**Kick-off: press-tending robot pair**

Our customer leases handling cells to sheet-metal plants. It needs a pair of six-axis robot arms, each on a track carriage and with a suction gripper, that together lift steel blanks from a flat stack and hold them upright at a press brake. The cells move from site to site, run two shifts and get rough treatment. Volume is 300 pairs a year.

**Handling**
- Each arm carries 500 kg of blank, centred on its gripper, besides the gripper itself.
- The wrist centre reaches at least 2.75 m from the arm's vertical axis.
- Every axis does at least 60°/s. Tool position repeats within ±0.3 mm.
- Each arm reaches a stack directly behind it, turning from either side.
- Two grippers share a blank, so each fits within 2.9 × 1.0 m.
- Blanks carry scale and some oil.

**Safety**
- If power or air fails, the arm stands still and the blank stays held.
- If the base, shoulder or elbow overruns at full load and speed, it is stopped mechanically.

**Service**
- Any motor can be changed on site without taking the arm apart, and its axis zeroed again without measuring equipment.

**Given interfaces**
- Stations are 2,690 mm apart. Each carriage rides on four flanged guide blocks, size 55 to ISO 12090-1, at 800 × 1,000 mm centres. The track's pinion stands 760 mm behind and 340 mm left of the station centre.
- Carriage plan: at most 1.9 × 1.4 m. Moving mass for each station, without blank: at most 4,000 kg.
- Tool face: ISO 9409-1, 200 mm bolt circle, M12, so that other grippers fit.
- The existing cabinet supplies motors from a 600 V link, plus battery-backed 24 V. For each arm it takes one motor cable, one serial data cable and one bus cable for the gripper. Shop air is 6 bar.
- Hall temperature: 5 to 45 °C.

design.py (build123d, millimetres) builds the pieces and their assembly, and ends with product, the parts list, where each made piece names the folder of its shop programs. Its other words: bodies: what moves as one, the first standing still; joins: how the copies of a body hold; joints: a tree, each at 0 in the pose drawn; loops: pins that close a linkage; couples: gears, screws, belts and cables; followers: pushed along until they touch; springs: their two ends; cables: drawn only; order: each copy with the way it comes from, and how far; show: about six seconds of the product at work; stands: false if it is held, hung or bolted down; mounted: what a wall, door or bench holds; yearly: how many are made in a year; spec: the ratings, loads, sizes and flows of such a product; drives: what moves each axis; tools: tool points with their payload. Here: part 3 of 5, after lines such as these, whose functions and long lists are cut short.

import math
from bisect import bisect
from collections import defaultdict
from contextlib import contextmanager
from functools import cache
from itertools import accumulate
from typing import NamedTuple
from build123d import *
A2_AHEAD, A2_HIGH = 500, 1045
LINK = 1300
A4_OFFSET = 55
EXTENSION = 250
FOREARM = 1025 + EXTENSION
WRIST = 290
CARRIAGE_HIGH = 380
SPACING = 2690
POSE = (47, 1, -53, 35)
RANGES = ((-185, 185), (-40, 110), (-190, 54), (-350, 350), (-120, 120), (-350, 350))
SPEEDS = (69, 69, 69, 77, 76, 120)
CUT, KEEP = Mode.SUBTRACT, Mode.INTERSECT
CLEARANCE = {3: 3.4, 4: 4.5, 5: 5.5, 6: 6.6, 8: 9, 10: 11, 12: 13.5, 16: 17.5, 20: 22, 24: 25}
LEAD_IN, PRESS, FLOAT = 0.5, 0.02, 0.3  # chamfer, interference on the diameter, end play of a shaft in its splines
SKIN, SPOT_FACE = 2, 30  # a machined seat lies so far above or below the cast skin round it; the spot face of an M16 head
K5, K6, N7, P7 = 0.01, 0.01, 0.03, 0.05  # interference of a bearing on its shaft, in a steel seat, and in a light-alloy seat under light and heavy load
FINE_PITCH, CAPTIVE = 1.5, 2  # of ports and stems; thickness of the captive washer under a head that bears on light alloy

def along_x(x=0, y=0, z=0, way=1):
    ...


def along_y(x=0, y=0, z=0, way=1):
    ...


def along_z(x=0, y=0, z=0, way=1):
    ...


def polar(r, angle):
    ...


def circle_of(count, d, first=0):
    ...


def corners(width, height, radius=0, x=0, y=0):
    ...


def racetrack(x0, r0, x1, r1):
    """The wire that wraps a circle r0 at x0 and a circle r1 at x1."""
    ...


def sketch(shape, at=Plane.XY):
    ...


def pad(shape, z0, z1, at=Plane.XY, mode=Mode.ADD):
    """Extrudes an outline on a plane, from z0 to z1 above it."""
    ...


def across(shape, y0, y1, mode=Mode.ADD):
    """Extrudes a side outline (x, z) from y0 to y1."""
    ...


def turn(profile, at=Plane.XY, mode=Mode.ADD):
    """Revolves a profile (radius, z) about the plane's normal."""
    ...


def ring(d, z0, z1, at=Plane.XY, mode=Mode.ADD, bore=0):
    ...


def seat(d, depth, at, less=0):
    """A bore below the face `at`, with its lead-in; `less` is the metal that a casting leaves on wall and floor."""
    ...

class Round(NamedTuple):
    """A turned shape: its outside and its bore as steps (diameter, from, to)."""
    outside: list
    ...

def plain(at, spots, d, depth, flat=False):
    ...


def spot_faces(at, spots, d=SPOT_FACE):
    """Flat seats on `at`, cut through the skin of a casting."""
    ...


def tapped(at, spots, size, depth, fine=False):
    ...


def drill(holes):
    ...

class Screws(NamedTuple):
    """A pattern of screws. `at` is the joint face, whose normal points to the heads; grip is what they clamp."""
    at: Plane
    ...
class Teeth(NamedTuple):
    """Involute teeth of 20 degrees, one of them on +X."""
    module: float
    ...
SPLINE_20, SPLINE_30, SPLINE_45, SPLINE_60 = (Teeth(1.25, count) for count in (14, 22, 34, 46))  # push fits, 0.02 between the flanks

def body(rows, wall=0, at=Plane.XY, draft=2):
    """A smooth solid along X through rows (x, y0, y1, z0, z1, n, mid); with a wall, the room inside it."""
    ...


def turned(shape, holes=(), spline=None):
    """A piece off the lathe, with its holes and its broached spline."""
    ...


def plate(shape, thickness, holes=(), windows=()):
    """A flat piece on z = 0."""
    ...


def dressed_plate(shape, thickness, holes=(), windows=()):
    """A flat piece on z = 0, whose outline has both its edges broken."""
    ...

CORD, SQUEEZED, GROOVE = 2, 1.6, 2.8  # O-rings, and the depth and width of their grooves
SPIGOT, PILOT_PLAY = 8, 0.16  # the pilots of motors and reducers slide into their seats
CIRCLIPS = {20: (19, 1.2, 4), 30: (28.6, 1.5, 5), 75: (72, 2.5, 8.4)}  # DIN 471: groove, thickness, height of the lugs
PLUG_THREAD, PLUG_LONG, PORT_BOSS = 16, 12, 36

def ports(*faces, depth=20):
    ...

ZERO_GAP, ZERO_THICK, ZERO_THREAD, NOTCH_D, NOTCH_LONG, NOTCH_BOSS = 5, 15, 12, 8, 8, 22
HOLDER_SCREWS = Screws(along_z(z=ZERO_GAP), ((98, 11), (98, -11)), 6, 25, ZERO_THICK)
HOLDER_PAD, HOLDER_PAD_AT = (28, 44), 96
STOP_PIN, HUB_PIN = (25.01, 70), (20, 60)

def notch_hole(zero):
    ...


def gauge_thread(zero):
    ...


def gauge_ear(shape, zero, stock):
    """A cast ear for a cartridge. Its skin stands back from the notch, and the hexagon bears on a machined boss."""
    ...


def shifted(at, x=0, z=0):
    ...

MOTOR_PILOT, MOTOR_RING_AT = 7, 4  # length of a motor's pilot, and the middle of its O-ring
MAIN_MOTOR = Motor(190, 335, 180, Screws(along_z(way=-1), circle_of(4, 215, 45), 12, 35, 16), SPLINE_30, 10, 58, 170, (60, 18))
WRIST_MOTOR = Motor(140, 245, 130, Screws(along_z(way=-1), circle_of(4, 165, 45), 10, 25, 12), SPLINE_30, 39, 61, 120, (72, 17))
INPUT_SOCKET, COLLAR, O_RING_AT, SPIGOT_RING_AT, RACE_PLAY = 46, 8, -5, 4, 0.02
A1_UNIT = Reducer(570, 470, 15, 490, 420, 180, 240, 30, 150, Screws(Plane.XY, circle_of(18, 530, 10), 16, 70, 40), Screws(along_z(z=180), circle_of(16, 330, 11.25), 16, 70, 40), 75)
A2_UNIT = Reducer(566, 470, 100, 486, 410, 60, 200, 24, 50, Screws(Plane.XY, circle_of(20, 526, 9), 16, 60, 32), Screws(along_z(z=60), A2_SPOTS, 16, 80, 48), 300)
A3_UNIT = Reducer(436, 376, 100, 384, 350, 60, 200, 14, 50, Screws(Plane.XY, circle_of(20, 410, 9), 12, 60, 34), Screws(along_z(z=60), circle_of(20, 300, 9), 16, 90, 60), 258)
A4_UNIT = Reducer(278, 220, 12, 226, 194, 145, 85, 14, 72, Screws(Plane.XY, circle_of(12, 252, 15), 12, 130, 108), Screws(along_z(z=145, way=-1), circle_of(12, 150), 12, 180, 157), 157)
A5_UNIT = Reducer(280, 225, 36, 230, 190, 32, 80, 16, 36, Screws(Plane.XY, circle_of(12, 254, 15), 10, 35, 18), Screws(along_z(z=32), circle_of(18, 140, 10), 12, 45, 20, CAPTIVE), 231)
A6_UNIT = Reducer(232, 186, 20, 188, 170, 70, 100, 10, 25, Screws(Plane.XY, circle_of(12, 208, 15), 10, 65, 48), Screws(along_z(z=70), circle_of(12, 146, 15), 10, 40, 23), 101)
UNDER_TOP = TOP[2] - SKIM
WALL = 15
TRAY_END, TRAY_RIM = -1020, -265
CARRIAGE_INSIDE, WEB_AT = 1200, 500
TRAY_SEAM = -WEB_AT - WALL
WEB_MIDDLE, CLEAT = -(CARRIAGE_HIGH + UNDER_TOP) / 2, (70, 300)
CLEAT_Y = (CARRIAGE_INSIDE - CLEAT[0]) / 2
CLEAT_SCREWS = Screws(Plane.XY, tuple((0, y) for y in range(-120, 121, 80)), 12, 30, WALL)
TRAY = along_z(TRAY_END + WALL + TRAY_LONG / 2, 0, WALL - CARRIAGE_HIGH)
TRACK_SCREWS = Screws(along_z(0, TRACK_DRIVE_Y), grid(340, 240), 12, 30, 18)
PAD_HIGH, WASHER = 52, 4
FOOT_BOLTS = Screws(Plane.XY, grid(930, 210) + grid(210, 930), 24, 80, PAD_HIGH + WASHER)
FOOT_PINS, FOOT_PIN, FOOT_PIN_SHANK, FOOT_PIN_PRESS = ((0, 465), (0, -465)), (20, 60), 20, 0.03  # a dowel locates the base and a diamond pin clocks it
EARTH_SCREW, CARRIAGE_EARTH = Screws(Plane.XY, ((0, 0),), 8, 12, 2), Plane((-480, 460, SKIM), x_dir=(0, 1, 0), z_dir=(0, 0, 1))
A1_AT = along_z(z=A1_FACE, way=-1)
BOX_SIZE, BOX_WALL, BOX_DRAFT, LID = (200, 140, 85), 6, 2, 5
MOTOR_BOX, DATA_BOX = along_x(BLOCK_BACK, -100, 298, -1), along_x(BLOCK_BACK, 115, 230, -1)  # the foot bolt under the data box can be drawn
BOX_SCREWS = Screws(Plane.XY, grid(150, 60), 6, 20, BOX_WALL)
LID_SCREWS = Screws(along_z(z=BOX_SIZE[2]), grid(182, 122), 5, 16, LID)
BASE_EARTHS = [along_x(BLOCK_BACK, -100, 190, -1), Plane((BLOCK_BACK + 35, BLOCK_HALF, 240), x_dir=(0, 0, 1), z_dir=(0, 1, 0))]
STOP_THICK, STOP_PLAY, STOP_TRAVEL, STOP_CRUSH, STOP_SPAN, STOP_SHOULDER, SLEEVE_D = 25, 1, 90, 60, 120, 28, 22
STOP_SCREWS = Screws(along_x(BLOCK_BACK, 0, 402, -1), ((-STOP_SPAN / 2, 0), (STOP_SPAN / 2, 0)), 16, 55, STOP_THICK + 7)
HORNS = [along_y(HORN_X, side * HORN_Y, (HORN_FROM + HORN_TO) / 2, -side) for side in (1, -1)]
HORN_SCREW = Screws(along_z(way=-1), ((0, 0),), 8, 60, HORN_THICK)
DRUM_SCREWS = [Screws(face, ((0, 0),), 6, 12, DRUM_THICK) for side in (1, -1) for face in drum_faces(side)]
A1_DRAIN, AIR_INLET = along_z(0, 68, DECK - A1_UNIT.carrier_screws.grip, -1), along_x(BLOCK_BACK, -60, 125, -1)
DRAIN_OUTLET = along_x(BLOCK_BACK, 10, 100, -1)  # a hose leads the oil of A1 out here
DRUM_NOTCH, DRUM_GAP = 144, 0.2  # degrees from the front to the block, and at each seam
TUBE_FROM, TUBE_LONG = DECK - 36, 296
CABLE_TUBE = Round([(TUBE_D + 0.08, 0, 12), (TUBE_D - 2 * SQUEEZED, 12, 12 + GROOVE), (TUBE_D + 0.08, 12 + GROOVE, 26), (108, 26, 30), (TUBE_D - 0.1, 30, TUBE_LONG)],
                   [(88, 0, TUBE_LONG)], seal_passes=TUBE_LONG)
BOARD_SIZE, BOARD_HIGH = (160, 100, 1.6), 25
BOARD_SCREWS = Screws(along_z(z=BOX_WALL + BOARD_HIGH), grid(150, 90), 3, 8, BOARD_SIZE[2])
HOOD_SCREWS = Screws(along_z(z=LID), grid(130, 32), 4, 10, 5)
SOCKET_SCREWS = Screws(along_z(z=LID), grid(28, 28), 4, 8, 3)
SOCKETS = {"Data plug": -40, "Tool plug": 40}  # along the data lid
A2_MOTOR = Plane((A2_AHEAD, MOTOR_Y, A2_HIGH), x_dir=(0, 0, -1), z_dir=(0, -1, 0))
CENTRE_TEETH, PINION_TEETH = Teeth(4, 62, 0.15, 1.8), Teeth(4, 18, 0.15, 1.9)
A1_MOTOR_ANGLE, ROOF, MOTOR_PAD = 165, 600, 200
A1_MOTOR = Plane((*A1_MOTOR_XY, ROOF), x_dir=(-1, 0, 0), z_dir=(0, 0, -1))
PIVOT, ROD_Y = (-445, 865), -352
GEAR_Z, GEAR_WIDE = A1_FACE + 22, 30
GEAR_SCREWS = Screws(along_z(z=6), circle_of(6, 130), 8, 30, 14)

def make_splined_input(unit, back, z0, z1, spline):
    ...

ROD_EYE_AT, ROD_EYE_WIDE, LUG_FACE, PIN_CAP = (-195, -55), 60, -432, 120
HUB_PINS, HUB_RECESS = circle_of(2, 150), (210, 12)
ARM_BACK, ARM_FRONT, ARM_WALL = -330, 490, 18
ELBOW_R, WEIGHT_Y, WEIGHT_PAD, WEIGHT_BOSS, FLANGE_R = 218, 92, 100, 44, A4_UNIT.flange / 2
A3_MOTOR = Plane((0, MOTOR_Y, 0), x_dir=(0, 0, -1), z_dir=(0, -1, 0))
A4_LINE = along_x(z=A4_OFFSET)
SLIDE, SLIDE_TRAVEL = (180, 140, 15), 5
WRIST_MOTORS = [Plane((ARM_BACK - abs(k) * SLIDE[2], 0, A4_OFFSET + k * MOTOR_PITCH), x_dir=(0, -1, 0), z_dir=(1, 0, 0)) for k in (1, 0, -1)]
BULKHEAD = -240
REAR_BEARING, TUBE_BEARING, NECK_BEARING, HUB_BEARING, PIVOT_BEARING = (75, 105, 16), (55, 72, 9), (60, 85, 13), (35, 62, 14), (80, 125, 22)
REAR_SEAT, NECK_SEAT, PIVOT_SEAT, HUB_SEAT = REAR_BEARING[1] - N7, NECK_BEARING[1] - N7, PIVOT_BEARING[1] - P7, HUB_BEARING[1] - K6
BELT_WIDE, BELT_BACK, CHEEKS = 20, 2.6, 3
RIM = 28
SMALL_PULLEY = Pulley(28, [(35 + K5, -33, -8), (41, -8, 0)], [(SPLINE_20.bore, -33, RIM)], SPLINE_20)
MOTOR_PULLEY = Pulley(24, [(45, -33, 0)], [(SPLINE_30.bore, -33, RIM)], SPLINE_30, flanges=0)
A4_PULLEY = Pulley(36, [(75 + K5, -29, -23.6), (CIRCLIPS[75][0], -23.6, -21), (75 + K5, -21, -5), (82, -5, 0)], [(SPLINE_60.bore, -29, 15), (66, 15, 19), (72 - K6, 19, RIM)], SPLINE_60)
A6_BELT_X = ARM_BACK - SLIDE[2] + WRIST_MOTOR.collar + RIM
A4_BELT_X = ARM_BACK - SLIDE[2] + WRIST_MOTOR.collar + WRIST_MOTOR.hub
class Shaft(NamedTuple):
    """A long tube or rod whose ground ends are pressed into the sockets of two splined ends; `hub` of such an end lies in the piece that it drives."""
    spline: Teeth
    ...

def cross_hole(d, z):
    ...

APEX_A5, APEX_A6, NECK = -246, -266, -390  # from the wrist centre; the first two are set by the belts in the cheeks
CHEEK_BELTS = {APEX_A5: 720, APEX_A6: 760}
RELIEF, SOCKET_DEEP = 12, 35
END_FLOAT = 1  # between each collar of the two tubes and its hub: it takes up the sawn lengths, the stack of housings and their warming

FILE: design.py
A4_SHAFT = Shaft(SPLINE_60, 50, A4_BELT_X - 11 + END_FLOAT, ARM_FRONT + EXTENSION + 10 - END_FLOAT, 40, 68, 0.08)
A6_SHAFT = Shaft(SPLINE_45, 33, A6_BELT_X - 26 + END_FLOAT, FOREARM + NECK + 52 - END_FLOAT, 40, 48.5, 0.08)
A5_SHAFT = Shaft(SPLINE_20, 0, A4_BELT_X + SLIDE[2] + 14, FOREARM + APEX_A5 + 57 - FLOAT, 31, 28, 0.05, 150, (640, 320))  # the nose bearing runs on its long collar
COUPLING_TO = A5_SHAFT.start + A5_SHAFT.hub - ARM_BACK - FLOAT
WRIST_COUPLING = Round([(30, WRIST_MOTOR.collar, COUPLING_TO)], [(SPLINE_20.bore, WRIST_MOTOR.collar, COUPLING_TO)])
STEADY_LONG, SPRING_PIN = 30, (1.8, 3, 28)
STEADY = Round([(32.5, 0, STEADY_LONG)], [(19.92, 0, STEADY_LONG)])
STEADY_HOLES = cross_hole(STEADY.outside[0][0], STEADY_LONG / 2)


def make_shaft(shaft):
    with BuildPart() as middle:
        ring(2 * shaft.spline.tip, 0, shaft.long, bore=shaft.bore)
        for z in (0, shaft.long - SOCKET_DEEP - 1):
            ring(shaft.socket, z, z + SOCKET_DEEP + 1, mode=CUT, bore=shaft.seat + shaft.press)
        if shaft.steadies:
            drill(shaft.holes)
    return middle.part


def make_shaft_end(shaft):
    with BuildPart() as end:
        shaft.stub.build()
        shaft.spline.hob(*shaft.stub.outside[0][1:])
        if not shaft.bore:
            seat(shaft.seat, SOCKET_DEEP, along_z(z=shaft.stub.outside[-1][2]))
    return end.part


def make_wrist_coupling():
    return turned(WRIST_COUPLING, spline=SPLINE_20)


def make_steady():
    """Keeps the thin A5 shaft from whirling in the A6 tube."""
    return turned(STEADY, STEADY_HOLES)


# ---------------------------------------------------------------- wrist, about its centre

A4_AT, NECK_SPIGOT = along_x(NECK - A4_UNIT.face), 12
GAP, THROAT, CHEEK, BELT_FLOOR, CARTRIDGE_Y = 108, -170, 176, 130, 103
FORK_ROWS = [(-CHEEK, -244, 86, 112), (-145, -248, 101, 123), (-80, -264, 113, 127), (0, -272, 116, 127), (80, -270, 114, 127), (145, -266, 102, 123), (CHEEK, -264, 86, 112)]
POCKET, COVER, COVER_THICK = (58, 82), (80, 106), 10
SIDES = ((1, APEX_A6), (-1, APEX_A5))
CARTRIDGE_D, CARTRIDGE_FLANGE, CARTRIDGE_SHOULDER = 80, 108, 114
# With the wrist on its side, the pivot bearing and the A5 reducer take the load's moment as a couple. A ring holds the bearing against its shoulder in the cheek
PIVOT_BOSS, PIVOT_END, PIVOT_RETAINER = 150, CARTRIDGE_SHOULDER + PIVOT_BEARING[2], (117, 149, 3)
PIVOT_RETAINER_SCREWS = Screws(along_y(y=PIVOT_END), circle_of(4, 137), 5, 16, PIVOT_RETAINER[2])
PIVOT_RETAINER_HOLES = PIVOT_RETAINER_SCREWS._replace(at=Plane.XY).through()
CARTRIDGE_SCREWS = Screws(along_z(z=CARTRIDGE_Y), circle_of(6, 94, 30), 6, 16, 4)
CAP_SCREWS = Screws(along_x(THROAT - 8), circle_of(4, 94, 45), 6, 16, 4)
A5_AT = along_y(0, A5_UNIT.face - GAP, 0, -1)
A6_AT = along_x(WRIST - 35 - A6_UNIT.face)


def cover_screws(apex):
    small, large = ((p + c) / 2 + 1 for p, c in zip(POCKET, COVER))
    spots = [(apex + x, y) for x, y in (polar(small, a) for a in (95, 150, 210, 265))] + [polar(large, a) for a in (95, 32, -32, -95)]
    return Screws(Plane.XY, (*spots, *((apex / 2 - 7, j * (small + large) / 2) for j in (1, -1))), 6, 16, COVER_THICK - 6)


def cheek(side):
    return along_y(0, side * CHEEK, 0, side)


def roller_offset(apex):
    """How far off the line of its pulleys the roller takes up a cheek belt; all three have the same size."""
    return math.sqrt((CHEEK_BELTS[apex] - 8 * SMALL_PULLEY.teeth + apex) ** 2 - apex ** 2) / 2


A5_SEATS = spot_faces(A5_AT.offset(A5_UNIT.face + A5_UNIT.carrier_screws.grip), A5_UNIT.carrier_screws.spots, 22)
FORK_HOLES = (A5_SEATS + A4_UNIT.carrier_screws.on(A4_AT).threads() + A5_UNIT.carrier_screws.on(A5_AT).through() + CAP_SCREWS.threads() + PIVOT_RETAINER_SCREWS.threads()
              + [hole for side, apex in SIDES for hole in cover_screws(apex).on(cheek(side)).threads() + CARTRIDGE_SCREWS.on(along_y(apex, way=side)).threads()])
# A toothed roller on an eccentric hub presses each cheek belt outward from within, so that no cord is bent backward.
# It is drawn half way, and takes up or gives 1.7 mm of belt
ROLLER_THROW, ROLLER_BOSS, ROLLER_RIM = 5, 36, (12, 36)
ROLLERS = {side: along_y(apex / 2, side * (BELT_FLOOR + SKIN), -side * roller_offset(apex), side) for side, apex in SIDES}
ROLLER_SCREW = Screws(Plane.XY, ((-ROLLER_THROW, 0),), 8, 45, 30)
# The head's nose meets a buffer 1 degree past each end of its range
A5_BUFFER, A5_BUFFER_SCREWS = (40, 70, 15), Screws(Plane.XY, ((4, 24), (4, -24)), 6, 16, 6)
A5_BUFFERS = [Plane(Rot(0, RANGES[4][1] * side, 0) * along_z(190, 0, -135 * side, side).location) for side in (1, -1)]
A4_ZERO = along_z(NECK + 14, 0, -136, -1)  # on the fork, which has its hose bar on the left at zero
A4_HOLDER = Plane((FOREARM + A4_ZERO.origin.X, 0, A4_OFFSET - A4_ZERO.origin.Z), x_dir=(-1, 0, 0), z_dir=(0, 0, 1))
A5_ZERO = Plane((0, GAP - 1 - ZERO_GAP, 140), x_dir=(0, 0, -1), z_dir=(0, 1, 0))  # on the head; its notch passes the cast cheek by 3
FORK_PORTS = [along_z(-290, 0, side * 120, side) for side in (1, -1)]
FORK_HOLES += ports(*FORK_PORTS, depth=44) + [hole for at in ROLLERS.values() for hole in ROLLER_SCREW.on(at).threads()]
FORK_HOLES += notch_hole(A4_ZERO) + gauge_thread(A5_ZERO) + [hole for at in A5_BUFFERS for hole in A5_BUFFER_SCREWS.on(at).threads()]


def fork_casting(stock=0):
    slot = lambda floor: [(floor, GAP, 35), (floor, -GAP - 2, 35), (300, -GAP - 2), (300, GAP)]
    with BuildPart() as fork:
        loft([sketch(racetrack(x, back, 0, front), along_y(y=y)) for y, x, back, front in FORK_ROWS])
        if stock:
            for side, apex in SIDES:
                pad(racetrack(apex, COVER[0] + 2, 0, COVER[1] + 2), -1, stock, cheek(side))
        turn([(0, NECK - stock), (96, NECK - stock), (96, NECK + 2), (116, NECK + 2, 4), (116, NECK + 30, 10), (104, NECK + 75), (0, NECK + 75)], along_x())
        for port in FORK_PORTS:
            ring(PORT_BOSS, -20, stock, port)
        pad(slot(THROAT), -200, 200, mode=CUT)
        for side in (1, -1):
            pad(slot(-121), *sorted((0, 250 * side)), Plane.XY.rotated((0, (90 - RANGES[4][1]) * side, 0)), CUT)
            ring(240, 155, 260, Plane(Rot(0, RANGES[4][1] * side, 0) * along_x().location), CUT)  # clears the head's nose at the end of its swing
        for at in A5_BUFFERS:
            pad(corners(70, A5_BUFFER[1] + 10, 8, 11), 0, 30, at, CUT)
        ring(400, NECK, A4_ZERO.origin.X + 14, along_x(), CUT, bore=278)  # passes the holder of the A4 gauge
        ring(NOTCH_BOSS, -35, stock, A4_ZERO)
        turn([(0, GAP - 25), (156, GAP - 25), (156, GAP, 8), (0, GAP)], along_y(), CUT)  # passes the notch of the A5 gauge
        gauge_ear(corners(40, 28, 6, 7), A5_ZERO, stock)
        ring(A5_UNIT.carrier + 4, -GAP - 4, stock - GAP, along_y())
        across([(-345, 82, 25), (-345, -82, 25), (-215, -82, 20), (-196, -45, 20), (-196, 45, 20), (-215, 82, 20)], -82, 82, CUT)
        for side, apex in SIDES:
            pad(racetrack(apex, POCKET[0], 0, POCKET[1]), BELT_FLOOR - CHEEK, 10, cheek(side), CUT)
            ring(ROLLER_BOSS, -2 * SKIN, stock, shifted(ROLLERS[side], -ROLLER_THROW))
            ring(CARTRIDGE_FLANGE + 2 - 2 * stock, CARTRIDGE_Y + stock, BELT_FLOOR + 1, along_y(apex, way=side), CUT)
            seat(CARTRIDGE_D, CARTRIDGE_Y - 78 + stock, along_y(apex, side * CARTRIDGE_Y, 0, side), stock)
        seat(CARTRIDGE_D, BELT_FLOOR - GAP + 5 + stock, along_y(y=-BELT_FLOOR, way=-1), stock)
        ring(PIVOT_BOSS, BELT_FLOOR, PIVOT_END + stock, along_y())
        seat(PIVOT_SEAT, PIVOT_BEARING[2], along_y(y=PIVOT_END), stock)
        ring(CARTRIDGE_FLANGE + 1 - 2 * stock, GAP - 5, BELT_FLOOR, along_y(), CUT)
        seat(NECK_SEAT, NECK_SPIGOT + NECK_BEARING[2], along_x(NECK, way=-1), stock)
        ring(78, NECK, -340, along_x(), CUT)
        seat(CARTRIDGE_D, 22 + stock, CAP_SCREWS.at, stock)
        ring(CARTRIDGE_FLANGE + 2 - 2 * stock, THROAT - 8 + stock, THROAT + 1, along_x(), CUT)
    return fork.part


def make_pivot_retainer():
    bore, d, thickness = PIVOT_RETAINER
    return plate(Wire.make_circle(d / 2), thickness, PIVOT_RETAINER_HOLES, [Wire.make_circle(bore / 2)])


def make_fork():
    with BuildPart() as fork:
        add(fork_casting())
        drill(FORK_HOLES)
    return fork.part

def make_cheek_belt(apex):
    """Its back, on the tips of both pulleys and of the roller, without teeth."""
    centres, r = Wire.make_polygon([(0, 0), (-apex, 0), (-apex / 2, roller_offset(apex))]), SMALL_PULLEY.d / 2
    return plate(centres.offset_2d(r + BELT_BACK), BELT_WIDE, windows=[centres.offset_2d(r)])


# The forearm is dry, so the A4 reducer keeps its own oil: it has a lip seal at each end of carrier and input, and a plug above and below
A4_INPUT_SEAL = (A4_UNIT.sleeve - 0.1, 90, 7)
A4_NECK, A4_INPUT_SEALS, A4_OIL_ROOM = 20, (-20, 124), (14, 115)
A4_PORTS = [along_y(0, way * (FLANGE_R - 2), 28, way) for way in (1, -1)]
A4_CASE_PAD = Plane(A4_LINE.offset(ARM_FRONT + EXTENSION).location.inverse() * A4_HOLDER.location)
A4_CASE_THREADS = HOLDER_SCREWS.on(A4_CASE_PAD).threads() + ports(*A4_PORTS, depth=36)


def make_a4_carrier():
    with BuildPart() as carrier:
        add(A4_UNIT.output(NECK_SPIGOT, neck=A4_NECK))
        for z in A4_INPUT_SEALS:
            ring(A4_INPUT_SEAL[1], z, z + A4_INPUT_SEAL[2], mode=CUT)
        ring(A4_INPUT_SEAL[1], *A4_OIL_ROOM, mode=CUT)
        drill(plain(Plane(Rot(0, 0, 15) * A4_PORTS[0].location), [(0, 0)], PLUG_THREAD, A4_UNIT.flange))  # an oil way between the screws
    return carrier.part


def make_a4_case():
    """It has a pad for the holder of the zeroing gauge."""
    with BuildPart() as case:
        add(A4_UNIT.case())
        pad(corners(28, 40, 4, HOLDER_PAD_AT), -4, ZERO_GAP, A4_CASE_PAD)
        for z0, z1 in (A4_OIL_ROOM, (-A4_UNIT.deep, 4 - A4_UNIT.deep)):
            ring(A4_UNIT.carrier + A4_UNIT.ball, z0, z1, mode=CUT)
        drill(A4_CASE_THREADS + [hole for port in A4_PORTS for hole in spot_faces(port, [(0, 0)], 24)])
    return case.part


def make_tension_roller():
    """Hub and roller are one solid."""
    with BuildPart() as roller:
        ring(ROLLER_BOSS - 2 * ROLLER_THROW, 0, ROLLER_RIM[0])
        pad(SMALL_PULLEY.track, *ROLLER_RIM)
        drill(ROLLER_SCREW.through(ROLLER_RIM[1] - ROLLER_SCREW.grip))
    return roller.part


BAR_SCREWS = Screws(along_z(z=COVER_THICK), ((-285, 0), (-195, 0)), 6, 16, 6)
COVER_EDGE = 4


def cover_holes(apex):
    return cover_screws(apex).through(6) + (tapped(BAR_SCREWS.at, BAR_SCREWS.spots, 6, COVER_THICK + 2) if apex == APEX_A5 else [])


def make_cover(apex):
    with BuildPart() as cover:
        pad(racetrack(apex, COVER[0], 0, COVER[1]), 0, COVER_THICK)
        fillet(cover.edges().group_by(Axis.Z)[-1], COVER_EDGE)
        drill(cover_holes(apex))
    return cover.part


GROMMET_D = 28
TOOL_HOSE, BAR_EYE, BAR_WIDE, BAR_ENDS, BAR_THICK, BAR_BEND = 22, 52, 40, (-400, -140), BAR_SCREWS.grip, 10


def make_hose_bar():
    """A bent strap with an eye at each end."""
    (back, front), top, t, r = BAR_ENDS, BAR_EYE + BAR_WIDE / 2, BAR_THICK, BAR_BEND
    with BuildPart() as bar:
        across([(back, 0, r + t), (front, 0, r + t), (front, top), (front - t, top), (front - t, t, r), (back + t, t, r), (back + t, top), (back, top)], -BAR_WIDE / 2, BAR_WIDE / 2)
        pad([(-BAR_WIDE / 2, -1), (BAR_WIDE / 2, -1), (BAR_WIDE / 2, top, 16), (-BAR_WIDE / 2, top, 16)], back, front, along_x(), KEEP)
        ring(GROMMET_D, back, front, along_x(z=BAR_EYE), CUT)
        drill(plain(along_z(z=t), BAR_SCREWS.spots, CLEARANCE[6], t + 1))
    return bar.part


def make_grommet():
    return turned(Round([(GROMMET_D + 6, -2, 0), (GROMMET_D, 0, BAR_THICK), (GROMMET_D + 6, BAR_THICK, BAR_THICK + 2)], [(TOOL_HOSE + 1, -2, BAR_THICK + 2)]))


# Mitre gears, drawn with the apex of their cone at the origin, and what carries them. They run in grease, and the belts dry:
# O-rings seal the cartridges, and the retaining compound in the hubs seals the splines and takes out their play
MITRE = Teeth(3, 24, 0.03)  # lapped in pairs, with their backs ground to the mounting distance
MITRE_TOE, MITRE_BACK, MITRE_END = 26, 44, 58
PULLEY_Y = 142
OUTER_BEARING = PULLEY_Y - 8 - HUB_BEARING[2]
CARTRIDGE_RING, THROAT_RING = 90, 54


def sealed_pilot(ring_at, end):
    return [(CARTRIDGE_D - 0.02, MITRE_BACK, ring_at), (CARTRIDGE_D - 2 * SQUEEZED, ring_at, ring_at + GROOVE), (CARTRIDGE_D - 0.02, ring_at + GROOVE, end)]


CARTRIDGE = Round([*sealed_pilot(CARTRIDGE_RING, CARTRIDGE_Y), (CARTRIDGE_FLANGE, CARTRIDGE_Y, CARTRIDGE_Y + 10), (88, CARTRIDGE_Y + 10, CARTRIDGE_SHOULDER), (CARTRIDGE_D + K5, CARTRIDGE_SHOULDER, PULLEY_Y - 8)],
                  [(HUB_SEAT, MITRE_BACK, MITRE_END), (55, MITRE_END, OUTER_BEARING), (HUB_SEAT, OUTER_BEARING, PULLEY_Y - 8)])
CARTRIDGE_HOLES = CARTRIDGE_SCREWS.through(CARTRIDGE_SHOULDER - CARTRIDGE_Y - CARTRIDGE_SCREWS.grip)
CROSS_SHAFT = Round([(20, MITRE_TOE - 4, MITRE_TOE - 1.3), (19, MITRE_TOE - 1.3, MITRE_TOE), (20, MITRE_TOE, PULLEY_Y + RIM),
                     (19, PULLEY_Y + RIM, PULLEY_Y + RIM + 1.3), (20, PULLEY_Y + RIM + 1.3, PULLEY_Y + RIM + 4)])
CENTRING_SLEEVE = Round([(CARTRIDGE_D - 0.02, GAP - 8, GAP + 2), (CARTRIDGE_D + 0.07, GAP + 2, PULLEY_Y - 8)], [(55, GAP - 8, OUTER_BEARING), (HUB_SEAT, OUTER_BEARING, PULLEY_Y - 8)])
THROAT_FROM = THROAT - APEX_A5
THROAT_SEAT = HUB_BEARING[1] + 0.03  # the bearing is pressed onto its gear first, and slides into the blind cap with retaining compound; the gear's thrust seats it
THROAT_CAP = Round([*sealed_pilot(THROAT_RING, THROAT_FROM - 8), (CARTRIDGE_FLANGE, THROAT_FROM - 8, THROAT_FROM)], [(THROAT_SEAT, MITRE_BACK, MITRE_END), (50, MITRE_END, MITRE_END + 2)])
THROAT_HOLES = CAP_SCREWS._replace(at=along_z(z=THROAT_FROM - 8)).through(8 - CAP_SCREWS.grip)


def mitre_wheel(hub):
    """Teeth and cone of a mitre gear, on a hub given as (radius, z) from the heel's root to the toe's."""
    cone = MITRE.pitch * math.sqrt(2)
    unrolled, toe = Teeth(MITRE.module, MITRE.count * math.sqrt(2), MITRE.backlash), 0.77
    radii = (unrolled.root - 1, unrolled.base, unrolled.pitch - 1, unrolled.pitch + 1, unrolled.tip)
    heel = []
    for r, way in [(r, 1) for r in radii] + [(r, -1) for r in radii[::-1]]:
        up, wide = polar(r, way * unrolled.half(r))
        heel.append(Vector(MITRE.pitch + (up - cone) / math.sqrt(2), wide, MITRE.pitch - (up - cone) / math.sqrt(2)))
    tooth = Solid.make_loft([Wire.make_polygon([p * size for p in heel]) for size in (1, toe)], ruled=True)
    sunk = 1.25 * MITRE.module / math.sqrt(2)
    r, z = MITRE.pitch - sunk, MITRE.pitch + sunk
    turn([(r * (toe - 0.01), z * (toe - 0.01)), (r * 1.01, z * 1.01), *hub])
    add([Rot(0, 0, 360 * k / MITRE.count) * tooth for k in range(MITRE.count)])


def make_mitre_gear():
    r = SPLINE_20.bore / 2
    with BuildPart() as gear:
        mitre_wheel([(30, 42), (20.5, 42), (20.5, MITRE_BACK), (17.5 + K5 / 2, MITRE_BACK), (17.5 + K5 / 2, MITRE_END), (r, MITRE_END), (r, MITRE_TOE), (20, MITRE_TOE)])
        pad(SPLINE_20.socket(), MITRE_TOE, MITRE_END, mode=CUT)
    return gear.part


TUBE_GEAR_END = APEX_A6 - NECK - NECK_SPIGOT
NOSE_NEEDLES = (20.04, 26 + PRESS, 16)


def make_tube_gear():
    shoulder, floor = TUBE_GEAR_END - NECK_BEARING[2], TUBE_GEAR_END - A6_SHAFT.hub - 1
    with BuildPart() as gear:
        mitre_wheel([(33, 42), (33, shoulder), (30 + K5 / 2, shoulder), (30 + K5 / 2, TUBE_GEAR_END), (SPLINE_45.bore / 2, TUBE_GEAR_END), (SPLINE_45.bore / 2, floor), (11, floor),
                     (11, MITRE_TOE + NOSE_NEEDLES[2]), (13, MITRE_TOE + NOSE_NEEDLES[2]), (13, MITRE_TOE), (20, MITRE_TOE)])
        pad(SPLINE_45.socket(), floor, TUBE_GEAR_END, mode=CUT)
    return gear.part


def make_cartridge():
    return turned(CARTRIDGE, CARTRIDGE_HOLES)


def make_cross_shaft():
    with BuildPart() as shaft:
        CROSS_SHAFT.build()
        SPLINE_20.hob(MITRE_TOE - 4, PULLEY_Y + RIM + 4)
    return shaft.part


def make_centring_sleeve():
    return turned(CENTRING_SLEEVE)


def make_throat_cap():
    floor = THROAT_CAP.bore[-1][2]
    with BuildPart() as cap:
        turn(THROAT_CAP.contour() + [(0, THROAT_FROM), (0, floor), (THROAT_CAP.bore[-1][0] / 2, floor)] + THROAT_CAP.contour(inside=True)[-3::-1])
        drill(THROAT_HOLES)
    return cap.part


def make_a4_input():
    return make_splined_input(A4_UNIT, -A4_UNIT.deep, A4_SHAFT.end - A4_SHAFT.hub + END_FLOAT - ARM_FRONT - EXTENSION, A4_UNIT.face - 10, SPLINE_60)


def make_a5_input():
    """Drawn from the wrist centre."""
    return make_splined_input(A5_UNIT, GAP - A5_UNIT.face - A5_UNIT.deep, MITRE_TOE, GAP - 9, SPLINE_20)


def make_a6_input():
    """Drawn from the wrist centre, like the mitre gear that it carries."""
    groove, thick, _ = CIRCLIPS[20]
    with BuildPart() as shaft:
        ring(20, MITRE_TOE - 4, MITRE_END)
        SPLINE_20.hob(MITRE_TOE - 4, MITRE_END)
        ring(22, MITRE_TOE - thick - 0.1, MITRE_TOE, mode=CUT, bore=groove)
        ring(A6_UNIT.sleeve, MITRE_END, A6_AT.origin.X - A6_UNIT.deep + INPUT_SOCKET - 0.1)
        A6_UNIT.collar(A6_AT.origin.X - A6_UNIT.deep)
    return shaft.part


HEAD_HOLES = A5_UNIT.case_screws.on(A5_AT).threads() + A6_UNIT.case_screws.on(A6_AT).threads() + [hole._replace(depth=23) for hole in CARTRIDGE_SCREWS.on(along_y()).threads()]
HEAD_PORT, HEAD_FACE = along_x(-157, 10, 0, -1), 294
A6_HOLDER = Plane((WRIST - 18, 115, 0), x_dir=(-1, 0, 0), z_dir=(0, 1, 0))
UNION_SCREW = Screws(along_y(174, -128, 0, -1), ((0, 0),), 8, 25, 8)  # holds the arm of the rotary union
HEAD_HOLES += ports(HEAD_PORT, depth=30) + notch_hole(A5_ZERO) + HOLDER_SCREWS.on(A6_HOLDER).threads() + UNION_SCREW.threads()


def head_casting(stock=0):
    face, nose = A5_AT.origin.Y, A6_AT.origin.X
    with BuildPart() as head:
        turn([(0, face - stock), (145, face - stock), (145, face), (157, 10, 280), (146, CARTRIDGE_Y - 3, 45), (60, CARTRIDGE_Y - 3), (57, CARTRIDGE_Y), (57, CARTRIDGE_Y + stock), (0, CARTRIDGE_Y + stock)], along_y())
        turn([(0, 60), (80, 60), (97, 110), (101, 150), (116, 163), (116, nose + stock), (0, nose + stock)], along_x())
        ring(PORT_BOSS, -12, stock, HEAD_PORT)
        ring(NOTCH_BOSS, -50, stock, A5_ZERO)
        pad(corners(20, 40, 4, 98), -12, ZERO_GAP + stock, A6_HOLDER)
        ring(20, -20, 0, UNION_SCREW.at)
        ring(HEAD_FACE, -130, face - stock, along_y(), CUT)
        turn([(0, face), (A5_UNIT.pilot / 2 - stock, face), (A5_UNIT.pilot / 2 - stock, -48), (A5_UNIT.pilot / 2, -48), (136, -25, 15), (134, 82, 40), (0, 82)], along_y(), CUT)
        seat(A5_UNIT.pilot, 20, A5_AT, stock)
        ring(110, 70, nose + 10, along_x(), CUT)
        seat(A6_UNIT.pilot, A6_UNIT.deep + 2, A6_AT, stock)
        seat(CARTRIDGE_D, 33, along_y(y=CARTRIDGE_Y), stock)
    return head.part


def make_swing_head():
    with BuildPart() as head:
        add(head_casting())
        drill(HEAD_HOLES)
    return head.part


# The tool face is ISO 9409-1-200-12-M12: a 125 H7 recess and a 12 H7 locating hole.
FLANGE_THICK, TOOL_RECESS = 35, 125
TOOL_FLANGE = Round([(230, 0, FLANGE_THICK)], [(A6_UNIT.spigot + 0.04, 0, FLANGE_THICK - 10), (TOOL_RECESS, FLANGE_THICK - 10, FLANGE_THICK)])
TOOL_SCREWS = Screws(Plane.XY, circle_of(12, 200), 12, 45, 25, CAPTIVE)
TOOL_PIN_ANGLE, TOOL_PIN_SHANK = 15, 14
TOOL_PIN = (polar(100, TOOL_PIN_ANGLE),)
TOOL_PIN_AT = Pos(*TOOL_PIN[0], -TOOL_PIN_SHANK) * Rot(0, 0, TOOL_PIN_ANGLE)
A6_ZERO = Plane((*polar(A6_HOLDER.origin.Y, -15), A6_HOLDER.origin.X - WRIST), x_dir=(0, 0, 1), z_dir=(*polar(1, -15), 0))  # between two screws, so it is gauged at 15 degrees
FLANGE_HOLES = (A6_UNIT.carrier_screws._replace(at=Plane.XY).through(FLANGE_THICK - A6_UNIT.carrier_screws.grip)
                + tapped(along_z(z=FLANGE_THICK), TOOL_SCREWS.spots, 12, FLANGE_THICK + 4) + plain(along_z(z=FLANGE_THICK), TOOL_PIN, 12, 16) + notch_hole(shifted(A6_ZERO, z=FLANGE_THICK)))


def make_tool_flange():
    return turned(TOOL_FLANGE, FLANGE_HOLES)


# ---------------------------------------------------------------- suction frame: X across, Y along, Z away from the flange

ADAPTER_LONG, CENTRE_PLATE = 130, (400, 820, 20)
FRAME_Z = ADAPTER_LONG + CENTRE_PLATE[2]
# The first step of the adapter is a rotary union, so that A6 winds no hose
UNION_HIGH, UNION_CORE, UNION_D, UNION_INLET = 46, 250, 326, 185
POT_HIGH = ADAPTER_LONG - UNION_HIGH
UNION_SCREWS = TOOL_SCREWS._replace(length=90, grip=UNION_HIGH + TOOL_SCREWS.grip)
HOSE_OUTLET = along_y(0, 200, POT_HIGH - 22)
FRAME_WIDE, FRAME_LONG, RAIL_WIDE, RAIL_DEEP, RAIL_WALL = 750, 2350, 50, 100, 3
RAIL_X, END_Y, CROSS_Y, MID_X = (FRAME_WIDE - RAIL_WIDE) / 2, (FRAME_LONG - RAIL_WIDE) / 2, 375, -115
CROSS_LONG, MID_LONG, CENTRE_LONG = FRAME_WIDE - 2 * RAIL_WIDE, END_Y - CROSS_Y - RAIL_WIDE, 2 * CROSS_Y - RAIL_WIDE
STRIP_Z, STRIP_THICK, STRIP_WIDE, CUP_THREAD, CUP_HIGH = FRAME_Z + RAIL_DEEP, 10, 34, 16, 75
PLATE_SCREWS = Screws(along_z(z=ADAPTER_LONG), circle_of(8, 350, 22.5), 12, 45, CENTRE_PLATE[2], CAPTIVE)
ADAPTER_HOLES = (TOOL_SCREWS.through() + [hole._replace(depth=POT_HIGH) for hole in PLATE_SCREWS._replace(at=along_z(z=POT_HIGH)).threads()]
                 + plain(along_z(z=TOOL_SCREWS.grip), TOOL_PIN, 12, TOOL_SCREWS.grip + 1) + plain(HOSE_OUTLET, [(0, 0)], 25, 46))
DISTRIBUTOR, DISTRIBUTOR_AT = (60, 80, 30), (120, 270)
DISTRIBUTORS = [along_z(DISTRIBUTOR_AT[0], way * DISTRIBUTOR_AT[1], way=-1) for way in (1, -1)]
DISTRIBUTOR_SCREWS = Screws(Plane.XY, ((0, 30), (0, -30)), 6, 40, DISTRIBUTOR[2])
CENTRE_PLATE_HOLES = PLATE_SCREWS._replace(at=Plane.XY).through() + [hole for at in DISTRIBUTORS for hole in DISTRIBUTOR_SCREWS.on(at).threads()]
GUSSET = [(0, 0), (70, 0), (70, 8), (8, 70), (0, 70)]


class Strip(NamedTuple):
    """A strip on a rail, along X, with an ear toward +Y for each cup."""
    start: float
    end: float
    cups: tuple
    reach: int

    @property
    def edge(self):
        half = STRIP_WIDE / 2
        ears = [p for x in sorted(self.cups, reverse=True) for p in ((x + 22, half, 5), (x + 20, self.reach + 20, 18), (x - 20, self.reach + 20, 18), (x - 22, half, 5))]
        return [(self.start, -half), (self.end, -half), (self.end, half), *ears, (self.start, half)]

    @property
    def holes(self):
        return tapped(along_z(z=STRIP_THICK), [(x, self.reach) for x in self.cups], CUP_THREAD, STRIP_THICK + 4, fine=True)


OUTER_STRIP = Strip(-1165, 1165, tuple(range(-1120, 1121, 320)), 80)
INNER_STRIP = Strip(-1165, 1165, tuple(range(-1075, 1076, 215)), 80)
MID_STRIP = Strip(-1110, 1110, (-1040, -860, -680, -500, 500, 680, 860, 1040), 70)
END_STRIP = Strip(-168, 168, (-130, 0, 130), 90)


def adapter_casting(stock=0):
    pilot = TOOL_RECESS / 2 - 0.03 + stock
    with BuildPart() as pot:
        turn([(40, -SPIGOT - stock), (pilot, -SPIGOT - stock), (pilot, -stock), (120, -stock), (120, 3), (200, 6, 10), (200, POT_HIGH + stock),
              (156, POT_HIGH + stock), (156, TOOL_SCREWS.grip, 14), (40, TOOL_SCREWS.grip)])
    return pot.part


def make_adapter():
    with BuildPart() as pot:
        add(adapter_casting())
        drill(ADAPTER_HOLES)
    return pot.part


def make_union_rotor():
    """It repeats the tool face."""
    with BuildPart() as rotor:
        Round([(TOOL_RECESS - 0.06, -SPIGOT, 0), (UNION_CORE, 0, 18), (UNION_CORE + 12, 18, 28), (UNION_CORE, 28, UNION_HIGH)]).build()
        seat(TOOL_RECESS, 10, along_z(z=UNION_HIGH))
        drill(TOOL_SCREWS._replace(grip=UNION_HIGH).through() + plain(along_z(z=UNION_HIGH), TOOL_PIN, 12, UNION_HIGH + 1))
    return rotor.part


def make_union_ring():
    """Its inlet and the arm that keeps it from turning lie on -X."""
    _, y, _ = UNION_SCREW.at.origin
    arm = along_x(y, 0, UNION_SCREW.at.origin.X - WRIST, -1)
    with BuildPart() as stator:
        Round([(UNION_D, 3, UNION_HIGH - 1)], [(UNION_CORE + 0.1, 3, 17.9), (UNION_CORE + 12.2, 17.9, 28.1), (UNION_CORE + 0.1, 28.1, UNION_HIGH - 1)]).build()
        ring(34, UNION_D / 2 - 5, UNION_INLET, along_x(z=UNION_HIGH / 2, way=-1))
        pad(corners(UNION_SCREW.grip, 30, 2, y - UNION_SCREW.grip / 2), arm.origin.Z - 11, 4)
        drill(UNION_SCREW._replace(at=arm).through())
    return stator.part


def make_centre_plate():
    return dressed_plate(corners(*CENTRE_PLATE[:2], 10), CENTRE_PLATE[2], CENTRE_PLATE_HOLES)


def make_distributor():
    return plate(corners(*DISTRIBUTOR[:2], 4), DISTRIBUTOR[2], DISTRIBUTOR_SCREWS.through())


def rail_section(wall=0):
    """The extrusion: a box with two grooves in each deep side."""
    x, y = RAIL_WIDE / 2 - wall, RAIL_DEEP / 2 - wall
    side = [(x, -y), *(p for at in (-22, 22) for p in ((x, at - 5 - wall), (x - 4, at - 5 - wall), (x - 4, at + 5 + wall), (x, at + 5 + wall))), (x, y)]
    return side + [(-u, -v) for u, v in side]


def make_rail(long):
    return plate(rail_section(), long, windows=[rail_section(RAIL_WALL)])


def make_long_rail():
    """Its ends lie open."""
    return dressed_plate(rail_section(), FRAME_LONG, windows=[rail_section(RAIL_WALL)])


def make_gusset():
    return plate(GUSSET, STRIP_THICK)


def make_strip(strip):
    return dressed_plate(strip.edge, STRIP_THICK, strip.holes)


def make_cup():
    """A flat cup on its sprung stem, whose collar bears on z = 0; the hose goes onto the nipple behind."""
    r = CUP_THREAD / 2
    with BuildPart() as cup:
        turn([(3, -40), (6, -40), (6, -22), (r, -22), (r, 0), (14, 0), (14, 8), (10, 8), (10, 36), (30, 38), (36, 56), (57, 72), (57, CUP_HIGH), (53, CUP_HIGH), (30, 60), (3, 58)])
    return cup.part


# ---------------------------------------------------------------- the two robots


def angles(side, turn, lean, dip, tilt):
    """A1 to A6 that keep both suction frames in one plane, with their outer rails outward."""
    way = 1 if side == "left" else -1
    back = (Rot(0, 0, 90 - way * (90 - turn)) * Rot(0, lean + dip, 0)).inverse()
    aim = (back * Pos(0, *polar(1, tilt))).position
    roll, pitch = math.degrees(math.atan2(aim.Y, -aim.Z)), math.degrees(math.acos(aim.X))
    outward = ((Rot(roll, 0, 0) * Rot(0, pitch, 0)).inverse() * back * Pos(-way, 0, 0)).position
    return way * turn, lean, dip, roll, pitch, math.degrees(math.atan2(outward.Z, outward.Y))


def readings(side):
    return [angle - math.copysign(180, angle) * (k == 3) for k, angle in enumerate(angles(side, *POSE))]


def link_frames(side):
    a1, a2, a3, a4, a5, a6 = angles(side, *POSE)
    base = Pos(-SPACING / 2, 0, CARRIAGE_HIGH) if side == "left" else Pos(SPACING / 2, 0, CARRIAGE_HIGH) * Rot(0, 0, 180)
    column = base * Rot(0, 0, a1)
    link = column * Pos(A2_AHEAD, 0, A2_HIGH) * Rot(0, a2, 0)
    arm = link * Pos(0, 0, LINK) * Rot(0, a3, 0)
    fork = arm * Pos(FOREARM, 0, A4_OFFSET) * Rot(a4, 0, 0)
    head = fork * Rot(0, a5, 0)
    flange = head * Pos(WRIST, 0, 0) * Rot(a6, 0, 0)
    pull = (column.inverse() * link * Pos(ROD_EYE_AT[0], ROD_Y, ROD_EYE_AT[1])).position - Vector(PIVOT[0], ROD_Y, PIVOT[1])
    barrel = column * Pos(PIVOT[0], ROD_Y, PIVOT[1]) * Rot(0, -math.degrees(math.atan2(pull.Z, pull.X)), 0)
    return {"base": base, "column": column, "link": link, "arm": arm, "fork": fork, "head": head, "flange": flange * along_x().location,
            "barrel": barrel, "rod": barrel * Pos(pull.length, 0, 0)}


def spot(at):
    return at.location if isinstance(at, Plane) else at


def listed(vector):
    return [round(v, 5) for v in vector]


places, bodies = defaultdict(list), defaultdict(list, frame=[])
order, joins, joints, loops, couples, followers, springs, drives, tools, cables, mounted = ([] for _ in range(11))


class Robot:
    """Lists the copies of one robot in the order in which they are fitted. A place is given in the frame of its body."""

    def __init__(self, side):
        self.side, self.frames, self.steps = side, link_frames(side), order

    def name(self, word):
        return "frame" if word == "base" else f"{self.side} {word}"

    def point(self, body, point):
        return listed((self.frames[body] * Pos(*point)).position)

    def way(self, body, way):
        return listed((self.frames[body] * Pos(*way)).position - self.frames[body].position)

    def copy(self, piece, body, at=Plane.XY):
        places[piece].append(self.frames[body] * spot(at))
        bodies[self.name(body)].append(f"{piece}-{len(places[piece])}")
        return bodies[self.name(body)][-1]

    def last(self, piece):
        return f"{piece}-{len(places[piece])}"

    def step(self, copies, body, at, travel):
        """The copies come along the Z of `at`, from its negative side if travel is negative."""
        way = Plane(spot(at)).z_dir * math.copysign(1, travel)
        self.steps.append({"put": copies, "from": self.way(body, way), "travel": abs(travel)} if travel else {"put": copies})

    def put(self, piece, body, at=Plane.XY, travel=0, along=None, **joined):
        name = self.copy(piece, body, at)
        self.step([name], body, along or at, travel)
        joins.extend([name, other, how] for how, others in joined.items() for other in ([others] if isinstance(others, str) else others))
        return name

    def several(self, piece, body, spots, travel):
        names = [self.copy(piece, body, at) for at in spots]
        self.step(names, body, spots[0], travel)
        return names

    def screw(self, body, screws, at=Plane.XY, travel=0):
        self.several(screws.piece, body, [spot(at) * place for place in screws.places()], travel or screws.length + 2)

    def from_the_side(self, piece, body, screws, travel, lower=0):
        """Under an overhang each one comes in radially, and then down its hole."""
        for (x, y), place in zip(screws.spots, screws.places()):
            moves = [screws.at.z_dir * travel, screws.at.from_local_coords((x, y)) - screws.at.origin]
            self.steps.append({"put": [self.copy(piece, body, place * Pos(0, 0, -lower))], "path": [self.way(body, move) for move in moves]})

    def laid(self, piece, body, at, how):
        self.steps.append({"put": [self.copy(piece, body, at)], "in_place": how})
        return self.steps[-1]["put"][0]

    @contextmanager
    def group(self, word):
        self.steps = []
        yield ["@" + self.name(word)]
        order.append({"group": self.name(word), "steps": self.steps})
        self.steps = order

    def joint(self, name, on, at, moves=None, kind="hinge", **more):
        """A joint about or along the Z of `at`; a shaft is drawn in the frame of the link that carries it."""
        moves = moves or name
        self.frames.setdefault(moves, self.frames[on])
        plane = Plane(spot(at))
        joints.append({"name": self.name(name), "type": kind, "on": self.name(on), "moves": self.name(moves),
                       "at": self.point(on, plane.origin), "axis": self.way(on, plane.z_dir), **more})

    def couple(self, follows, drive, between, **how):
        couples.append({"follows": self.name(follows), "drive": self.name(drive), "between": between, **how})

    def bearing(self, kind, at, travel, inner, outer):
        """inner and outer: the body of each ring, and the copy that it is pressed onto or into. The place is the inner ring's."""
        rings = [self.copy(f"{kind} {ring}", body, self.frames[body].inverse() * self.frames[inner[0]] * spot(at)) for ring, (body, _) in (("inner", inner), ("outer", outer))]
        self.step(rings, inner[0], at, travel)
        joins.extend([ring, held, "press"] for ring, (_, held) in zip(rings, (inner, outer)) if held)
        return rings

    def motor(self, size, body, at, rotor, rotor_at, travel=0, shaft_end=None):
        """A motor as it is bought; gives its stator and its rotor."""
        motor = MOTORS[size]
        parts = (("stator", 0), ("housing", 0), ("brake", 56 - motor.long), ("resolver", 8 - motor.long), ("bearing", -10 - motor.screws.grip), ("O-ring", MOTOR_RING_AT))
        unit = [self.copy(f"{size} motor {part}", body, at.offset(z)) for part, z in parts] + [self.copy(f"{shaft_end or size} motor rotor", rotor, rotor_at)]
        self.step(unit, body, at, travel)
        return [unit[0], unit[-1]]

    def reducer(self, axis, case, carrier, shaft, travel=0):
        """A reducer as it is bought; each argument is a body and a place. Gives its input and its carrier."""
        unit = [self.copy(f"{axis} reducer {part}", *where) for part, where in (("input", shaft), ("carrier", carrier), ("case", case))]
        inside = [*(("main bearing", z) for z in UNITS[axis].rows), ("reducer seal", UNITS[axis].face - 9), ("reducer O-ring", O_RING_AT)]
        if axis == "A4":
            inside.append(("reducer seal", -A4_UNIT.deep))
            unit += [self.copy("A4 input seal", carrier[0], carrier[1].offset(z)) for z in A4_INPUT_SEALS]
        self.step(unit + [self.copy(f"{axis} {part}", case[0], case[1].offset(z)) for part, z in inside], *case, travel)
        return unit[:2]

    def clip(self, shaft, d, body, at, travel):
        self.put(f"Circlip {d}", body, at, travel, snap=shaft)

    def drive(self, axis, motor, ratio, **more):
        rated, peak = (round(torque * ratio * EFFICIENCY) for torque in TORQUES[axis])
        drives.append({"joint": self.name(axis), "by": motor, "rated": rated, "peak": peak, "speed": SPEEDS[AXES.index(axis)], "brake": True, **more})


AXES = ("A1", "A2", "A3", "A4", "A5", "A6")
UNITS = dict(zip(AXES, (A1_UNIT, A2_UNIT, A3_UNIT, A4_UNIT, A5_UNIT, A6_UNIT)))
MOTORS = {"Main": MAIN_MOTOR, "Wrist": WRIST_MOTOR}
TORQUES, EFFICIENCY = dict(zip(AXES, ((65, 150), (65, 130), (65, 150), (25, 45), (25, 45), (18, 45)))), 0.85  # rated and peak N m at the motor, as its driver limits them
BELT_RATIO = A4_PULLEY.teeth / MOTOR_PULLEY.teeth
MESH = Rot(0, 0, 180 / MITRE.count)


def set_axes(r):
    links = ("base", "column", "link", "arm", "fork", "head", "flange")
    lines = (along_z(), along_y(A2_AHEAD, 0, A2_HIGH), along_y(z=LINK), A4_LINE.offset(FOREARM), along_y(), along_x(WRIST))
    for axis, on, moves, line, (low, high), now in zip(AXES, links, links[1:], lines, RANGES, readings(r.side)):
        r.joint(axis, on, line, moves, range=[round(low - now, 1), round(high - now, 1)])
    for shaft, on, line in (("A1 input", "column", along_z(z=GEAR_Z)), ("A1 rotor", "column", A1_MOTOR), ("A2 rotor", "column", A2_MOTOR), ("A3 rotor", "arm", A3_MOTOR),
                            ("A4 rotor", "arm", WRIST_MOTORS[0]), ("A6 rotor", "arm", WRIST_MOTORS[2]), ("A4 shaft", "arm", A4_LINE.offset(BULKHEAD)),
                            ("A5 shaft", "fork", along_x(APEX_A5)), ("A6 tube", "fork", along_x(APEX_A6, way=-1)),
                            ("A5 neck shaft", "fork", along_y(APEX_A5, way=-1)), ("A6 neck shaft", "fork", along_y(APEX_A6)),
                            ("A5 input", "head", along_y(way=-1)), ("A6 cross shaft", "head", along_y()), ("A6 input", "head", along_x())):
        r.joint(shaft, on, line)


def fit_carriage(r):
    top = r.put("Carriage top", "base", along_z(z=-UNDER_TOP), 30)
    webs = [r.put("Carriage web", "base", along_x(way * WEB_AT, 0, WEB_MIDDLE, way), 30, weld=top) for way in (1, -1)]
    flanks = [(Plane.XZ.offset(CARRIAGE_INSIDE / 2), 40), (Plane.XZ.offset(-CARRIAGE_INSIDE / 2 - WALL), -40)]
    sides = [r.put("Carriage side", "base", *flank, weld=[top, *webs]) for flank in flanks]
    mounted.append(r.put("Carriage sole", "base", along_z(z=-CARRIAGE_HIGH), -40, weld=sides + webs))
    cleats = [along_x(TRAY_SEAM, way * CLEAT_Y, WEB_MIDDLE, -1) for way in (-1, 1)]
    with r.group("tray") as welded:
        tray = r.put("Carriage tray", "base", TRAY.offset(-WALL))
        end = r.put("Carriage end", "base", along_x(TRAY_END, 0, (TRAY_RIM - CARRIAGE_HIGH) / 2), -30, weld=tray)
        for flank, at in zip(flanks, cleats):
            r.put("Tray cleat", "base", at, -30, weld=r.put("Tray side", "base", *flank, weld=[tray, end]))
    r.step(welded, "base", cleats[0], 40)
    for at in cleats:
        r.screw("base", CLEAT_SCREWS, at)
    r.put("Track drive", "base", TRAY, 400)
    r.screw("base", TRACK_SCREWS, TRAY)
    for piece, (x, y) in zip(("Foot pin", "Foot diamond pin"), FOOT_PINS):
        r.put(piece, "base", Pos(x, y, -FOOT_PIN_SHANK) * Rot(0, 0, 90), 30, press=top)

def fit_base(r):
    gear_at = along_z(z=GEAR_Z).location * Rot(0, 0, A1_MOTOR_ANGLE + 180 / CENTRE_TEETH.count)
    rotor_at = A1_MOTOR.location * Rot(0, 0, -A1_MOTOR_ANGLE)
    with r.group("A1 reducer") as reducer:
        gearing = r.reducer("A1", ("column", A1_AT), ("base", A1_AT), ("A1 input", gear_at))
        r.laid("Spigot O-ring", "base", A1_AT.offset(A1_UNIT.face + SPIGOT_RING_AT), "opened")
        gear = r.put("Centre gear", "A1 input", gear_at, 20)
        r.screw("A1 input", GEAR_SCREWS, gear_at)
    with r.group("A1 motor") as motor:
        by = r.motor("Main", "column", A1_MOTOR, "A1 rotor", rotor_at)
        pinion = r.put("A1 pinion", "A1 rotor", rotor_at * Pos(0, 0, MAIN_MOTOR.collar), 70)
        r.clip(by[1], 30, "A1 rotor", rotor_at * Pos(0, 0, MAIN_MOTOR.collar + MAIN_MOTOR.hub), 10)
    with r.group("column") as turret:
        r.put("Tube seal", "column", along_z(z=ROOF - 30), -100, press=r.put("Column", "column"))
        r.step(reducer, "column", A1_AT, 100)
        r.screw("column", A1_UNIT.case_screws, A1_AT)
    with r.group("cable tube") as tube:
        sleeve = r.put("Cable tube", "base", along_z(z=TUBE_FROM))
        r.laid("Tube O-ring", "base", along_z(z=TUBE_FROM + CABLE_TUBE.outside[1][1] + GROOVE / 2), "opened")
    with r.group("pedestal") as pedestal:
        base = r.put("Base", "base")
        r.step(tube, "base", Plane.XY, 50)
        joins.append([sleeve, base, "press"])
        r.put("Drain nipple", "base", A1_DRAIN, 35)
        for piece, way in (("Left drum half", 1), ("Right drum half", -1)):
            r.put(piece, "base", travel=800, along=Plane((0, 0, 0), z_dir=polar(1, way * (DRUM_NOTCH - 89))))
        for screws in DRUM_SCREWS:
            r.screw("base", screws)
        r.step(turret, "base", Plane.XY, 320)
        r.screw("base", A1_UNIT.carrier_screws, A1_AT)
    r.step(pedestal, "base", Plane.XY, 100)
    r.from_the_side("Foot washer", "base", FOOT_BOLTS, 30, WASHER)
    r.from_the_side("Foot bolt", "base", FOOT_BOLTS, FOOT_BOLTS.length + 30)
    r.step(motor, "column", A1_MOTOR, -420)
    r.screw("column", MAIN_MOTOR.screws, A1_MOTOR)
    r.couple("A1 input", "A1", gearing, ratio=-A1_UNIT.ratio, unit=True)
    r.couple("A1 rotor", "A1 input", [pinion, gear], ratio=CENTRE_TEETH.count / PINION_TEETH.count)
    r.drive("A1", by, A1_UNIT.ratio * CENTRE_TEETH.count / PINION_TEETH.count)

    r.joint("trailing stop", "base", Plane(STOP_SCREWS.at.origin, z_dir=(0, 1, 0)), kind="slide", range=[-STOP_TRAVEL, STOP_TRAVEL])
    stop = r.put("Trailing stop", "trailing stop", STOP_SCREWS.at.offset(STOP_PLAY / 2), 40)
    followers.append({"joint": r.name("trailing stop"), "between": [stop, r.last("Column")], "pushed": True})
    r.several("Stop sleeve", "base", [STOP_SCREWS.at.location * Pos(x, y) for x, y in STOP_SCREWS.spots], 30)
    r.screw("base", STOP_SCREWS)
    r.put("Air coupling", "base", AIR_INLET, 25)
    r.put("Drain valve", "base", DRAIN_OUTLET, 35)
    for horn in HORNS:
        r.put("A1 buffer", "base", horn, 20)
        r.screw("base", HORN_SCREW, horn)
    for at in (*BASE_EARTHS, CARRIAGE_EARTH):
        r.put("Earth lug", "base", at, 20)
        r.screw("base", EARTH_SCREW, at)
    for kind, at, screws, plugs in (("Motor", MOTOR_BOX, HOOD_SCREWS, {"Motor plug": 0}), ("Data", DATA_BOX, SOCKET_SCREWS, SOCKETS)):
        r.put("Base box", "base", at, 40)
        r.screw("base", BOX_SCREWS, at)
        if kind == "Data":
            r.several("Standoff", "base", [at.location * Pos(x, y, BOX_WALL) for x, y in BOARD_SCREWS.spots], 100)
            r.put("Resolver board", "base", at.offset(BOX_WALL + BOARD_HIGH), 70)
            r.screw("base", BOARD_SCREWS, at)
        r.put(f"{kind} lid", "base", at.offset(BOX_SIZE[2]), 20)
        r.screw("base", LID_SCREWS, at)
        for plug, x in plugs.items():
            r.put(plug, "base", at.location * Pos(x, 0, BOX_SIZE[2]), 30)
            r.screw("base", screws, at.location * Pos(x, 0, BOX_SIZE[2]))


def fit_main_motor(r, axis, body, at, gearing):
    rotor = f"{axis} rotor"
    r.put("Input shaft", rotor, at, -260)
    r.put("Main coupling", rotor, at, -150)
    by = r.motor("Main", body, at, rotor, at, -200)
    r.screw(body, MAIN_MOTOR.screws, at)
    r.couple(rotor, axis, gearing, ratio=UNITS[axis].ratio, unit=True)
    r.drive(axis, by, UNITS[axis].ratio)


def fit_plugs(r, body, faces):
    for face in faces:
        r.put("Oil plug", body, face, 20)


PIN_PAIR = ("Hub pin", "Hub diamond pin")


def pin_reducer(r, axis, body, at, hub, motor):
    """The pins are pressed into the loose reducer, with the anvil under the back of its carrier."""
    with r.group(f"{axis} reducer") as reducer:
        gearing = r.reducer(axis, (body, at), ("link", hub), (f"{axis} rotor", motor))
        for piece, (x, y) in zip(PIN_PAIR, HUB_PINS):
            r.put(piece, "link", hub.location * Pos(x, y, UNITS[axis].face + SPIGOT - HUB_PIN[1] / 2), 35, press=gearing[1])
    return reducer, gearing
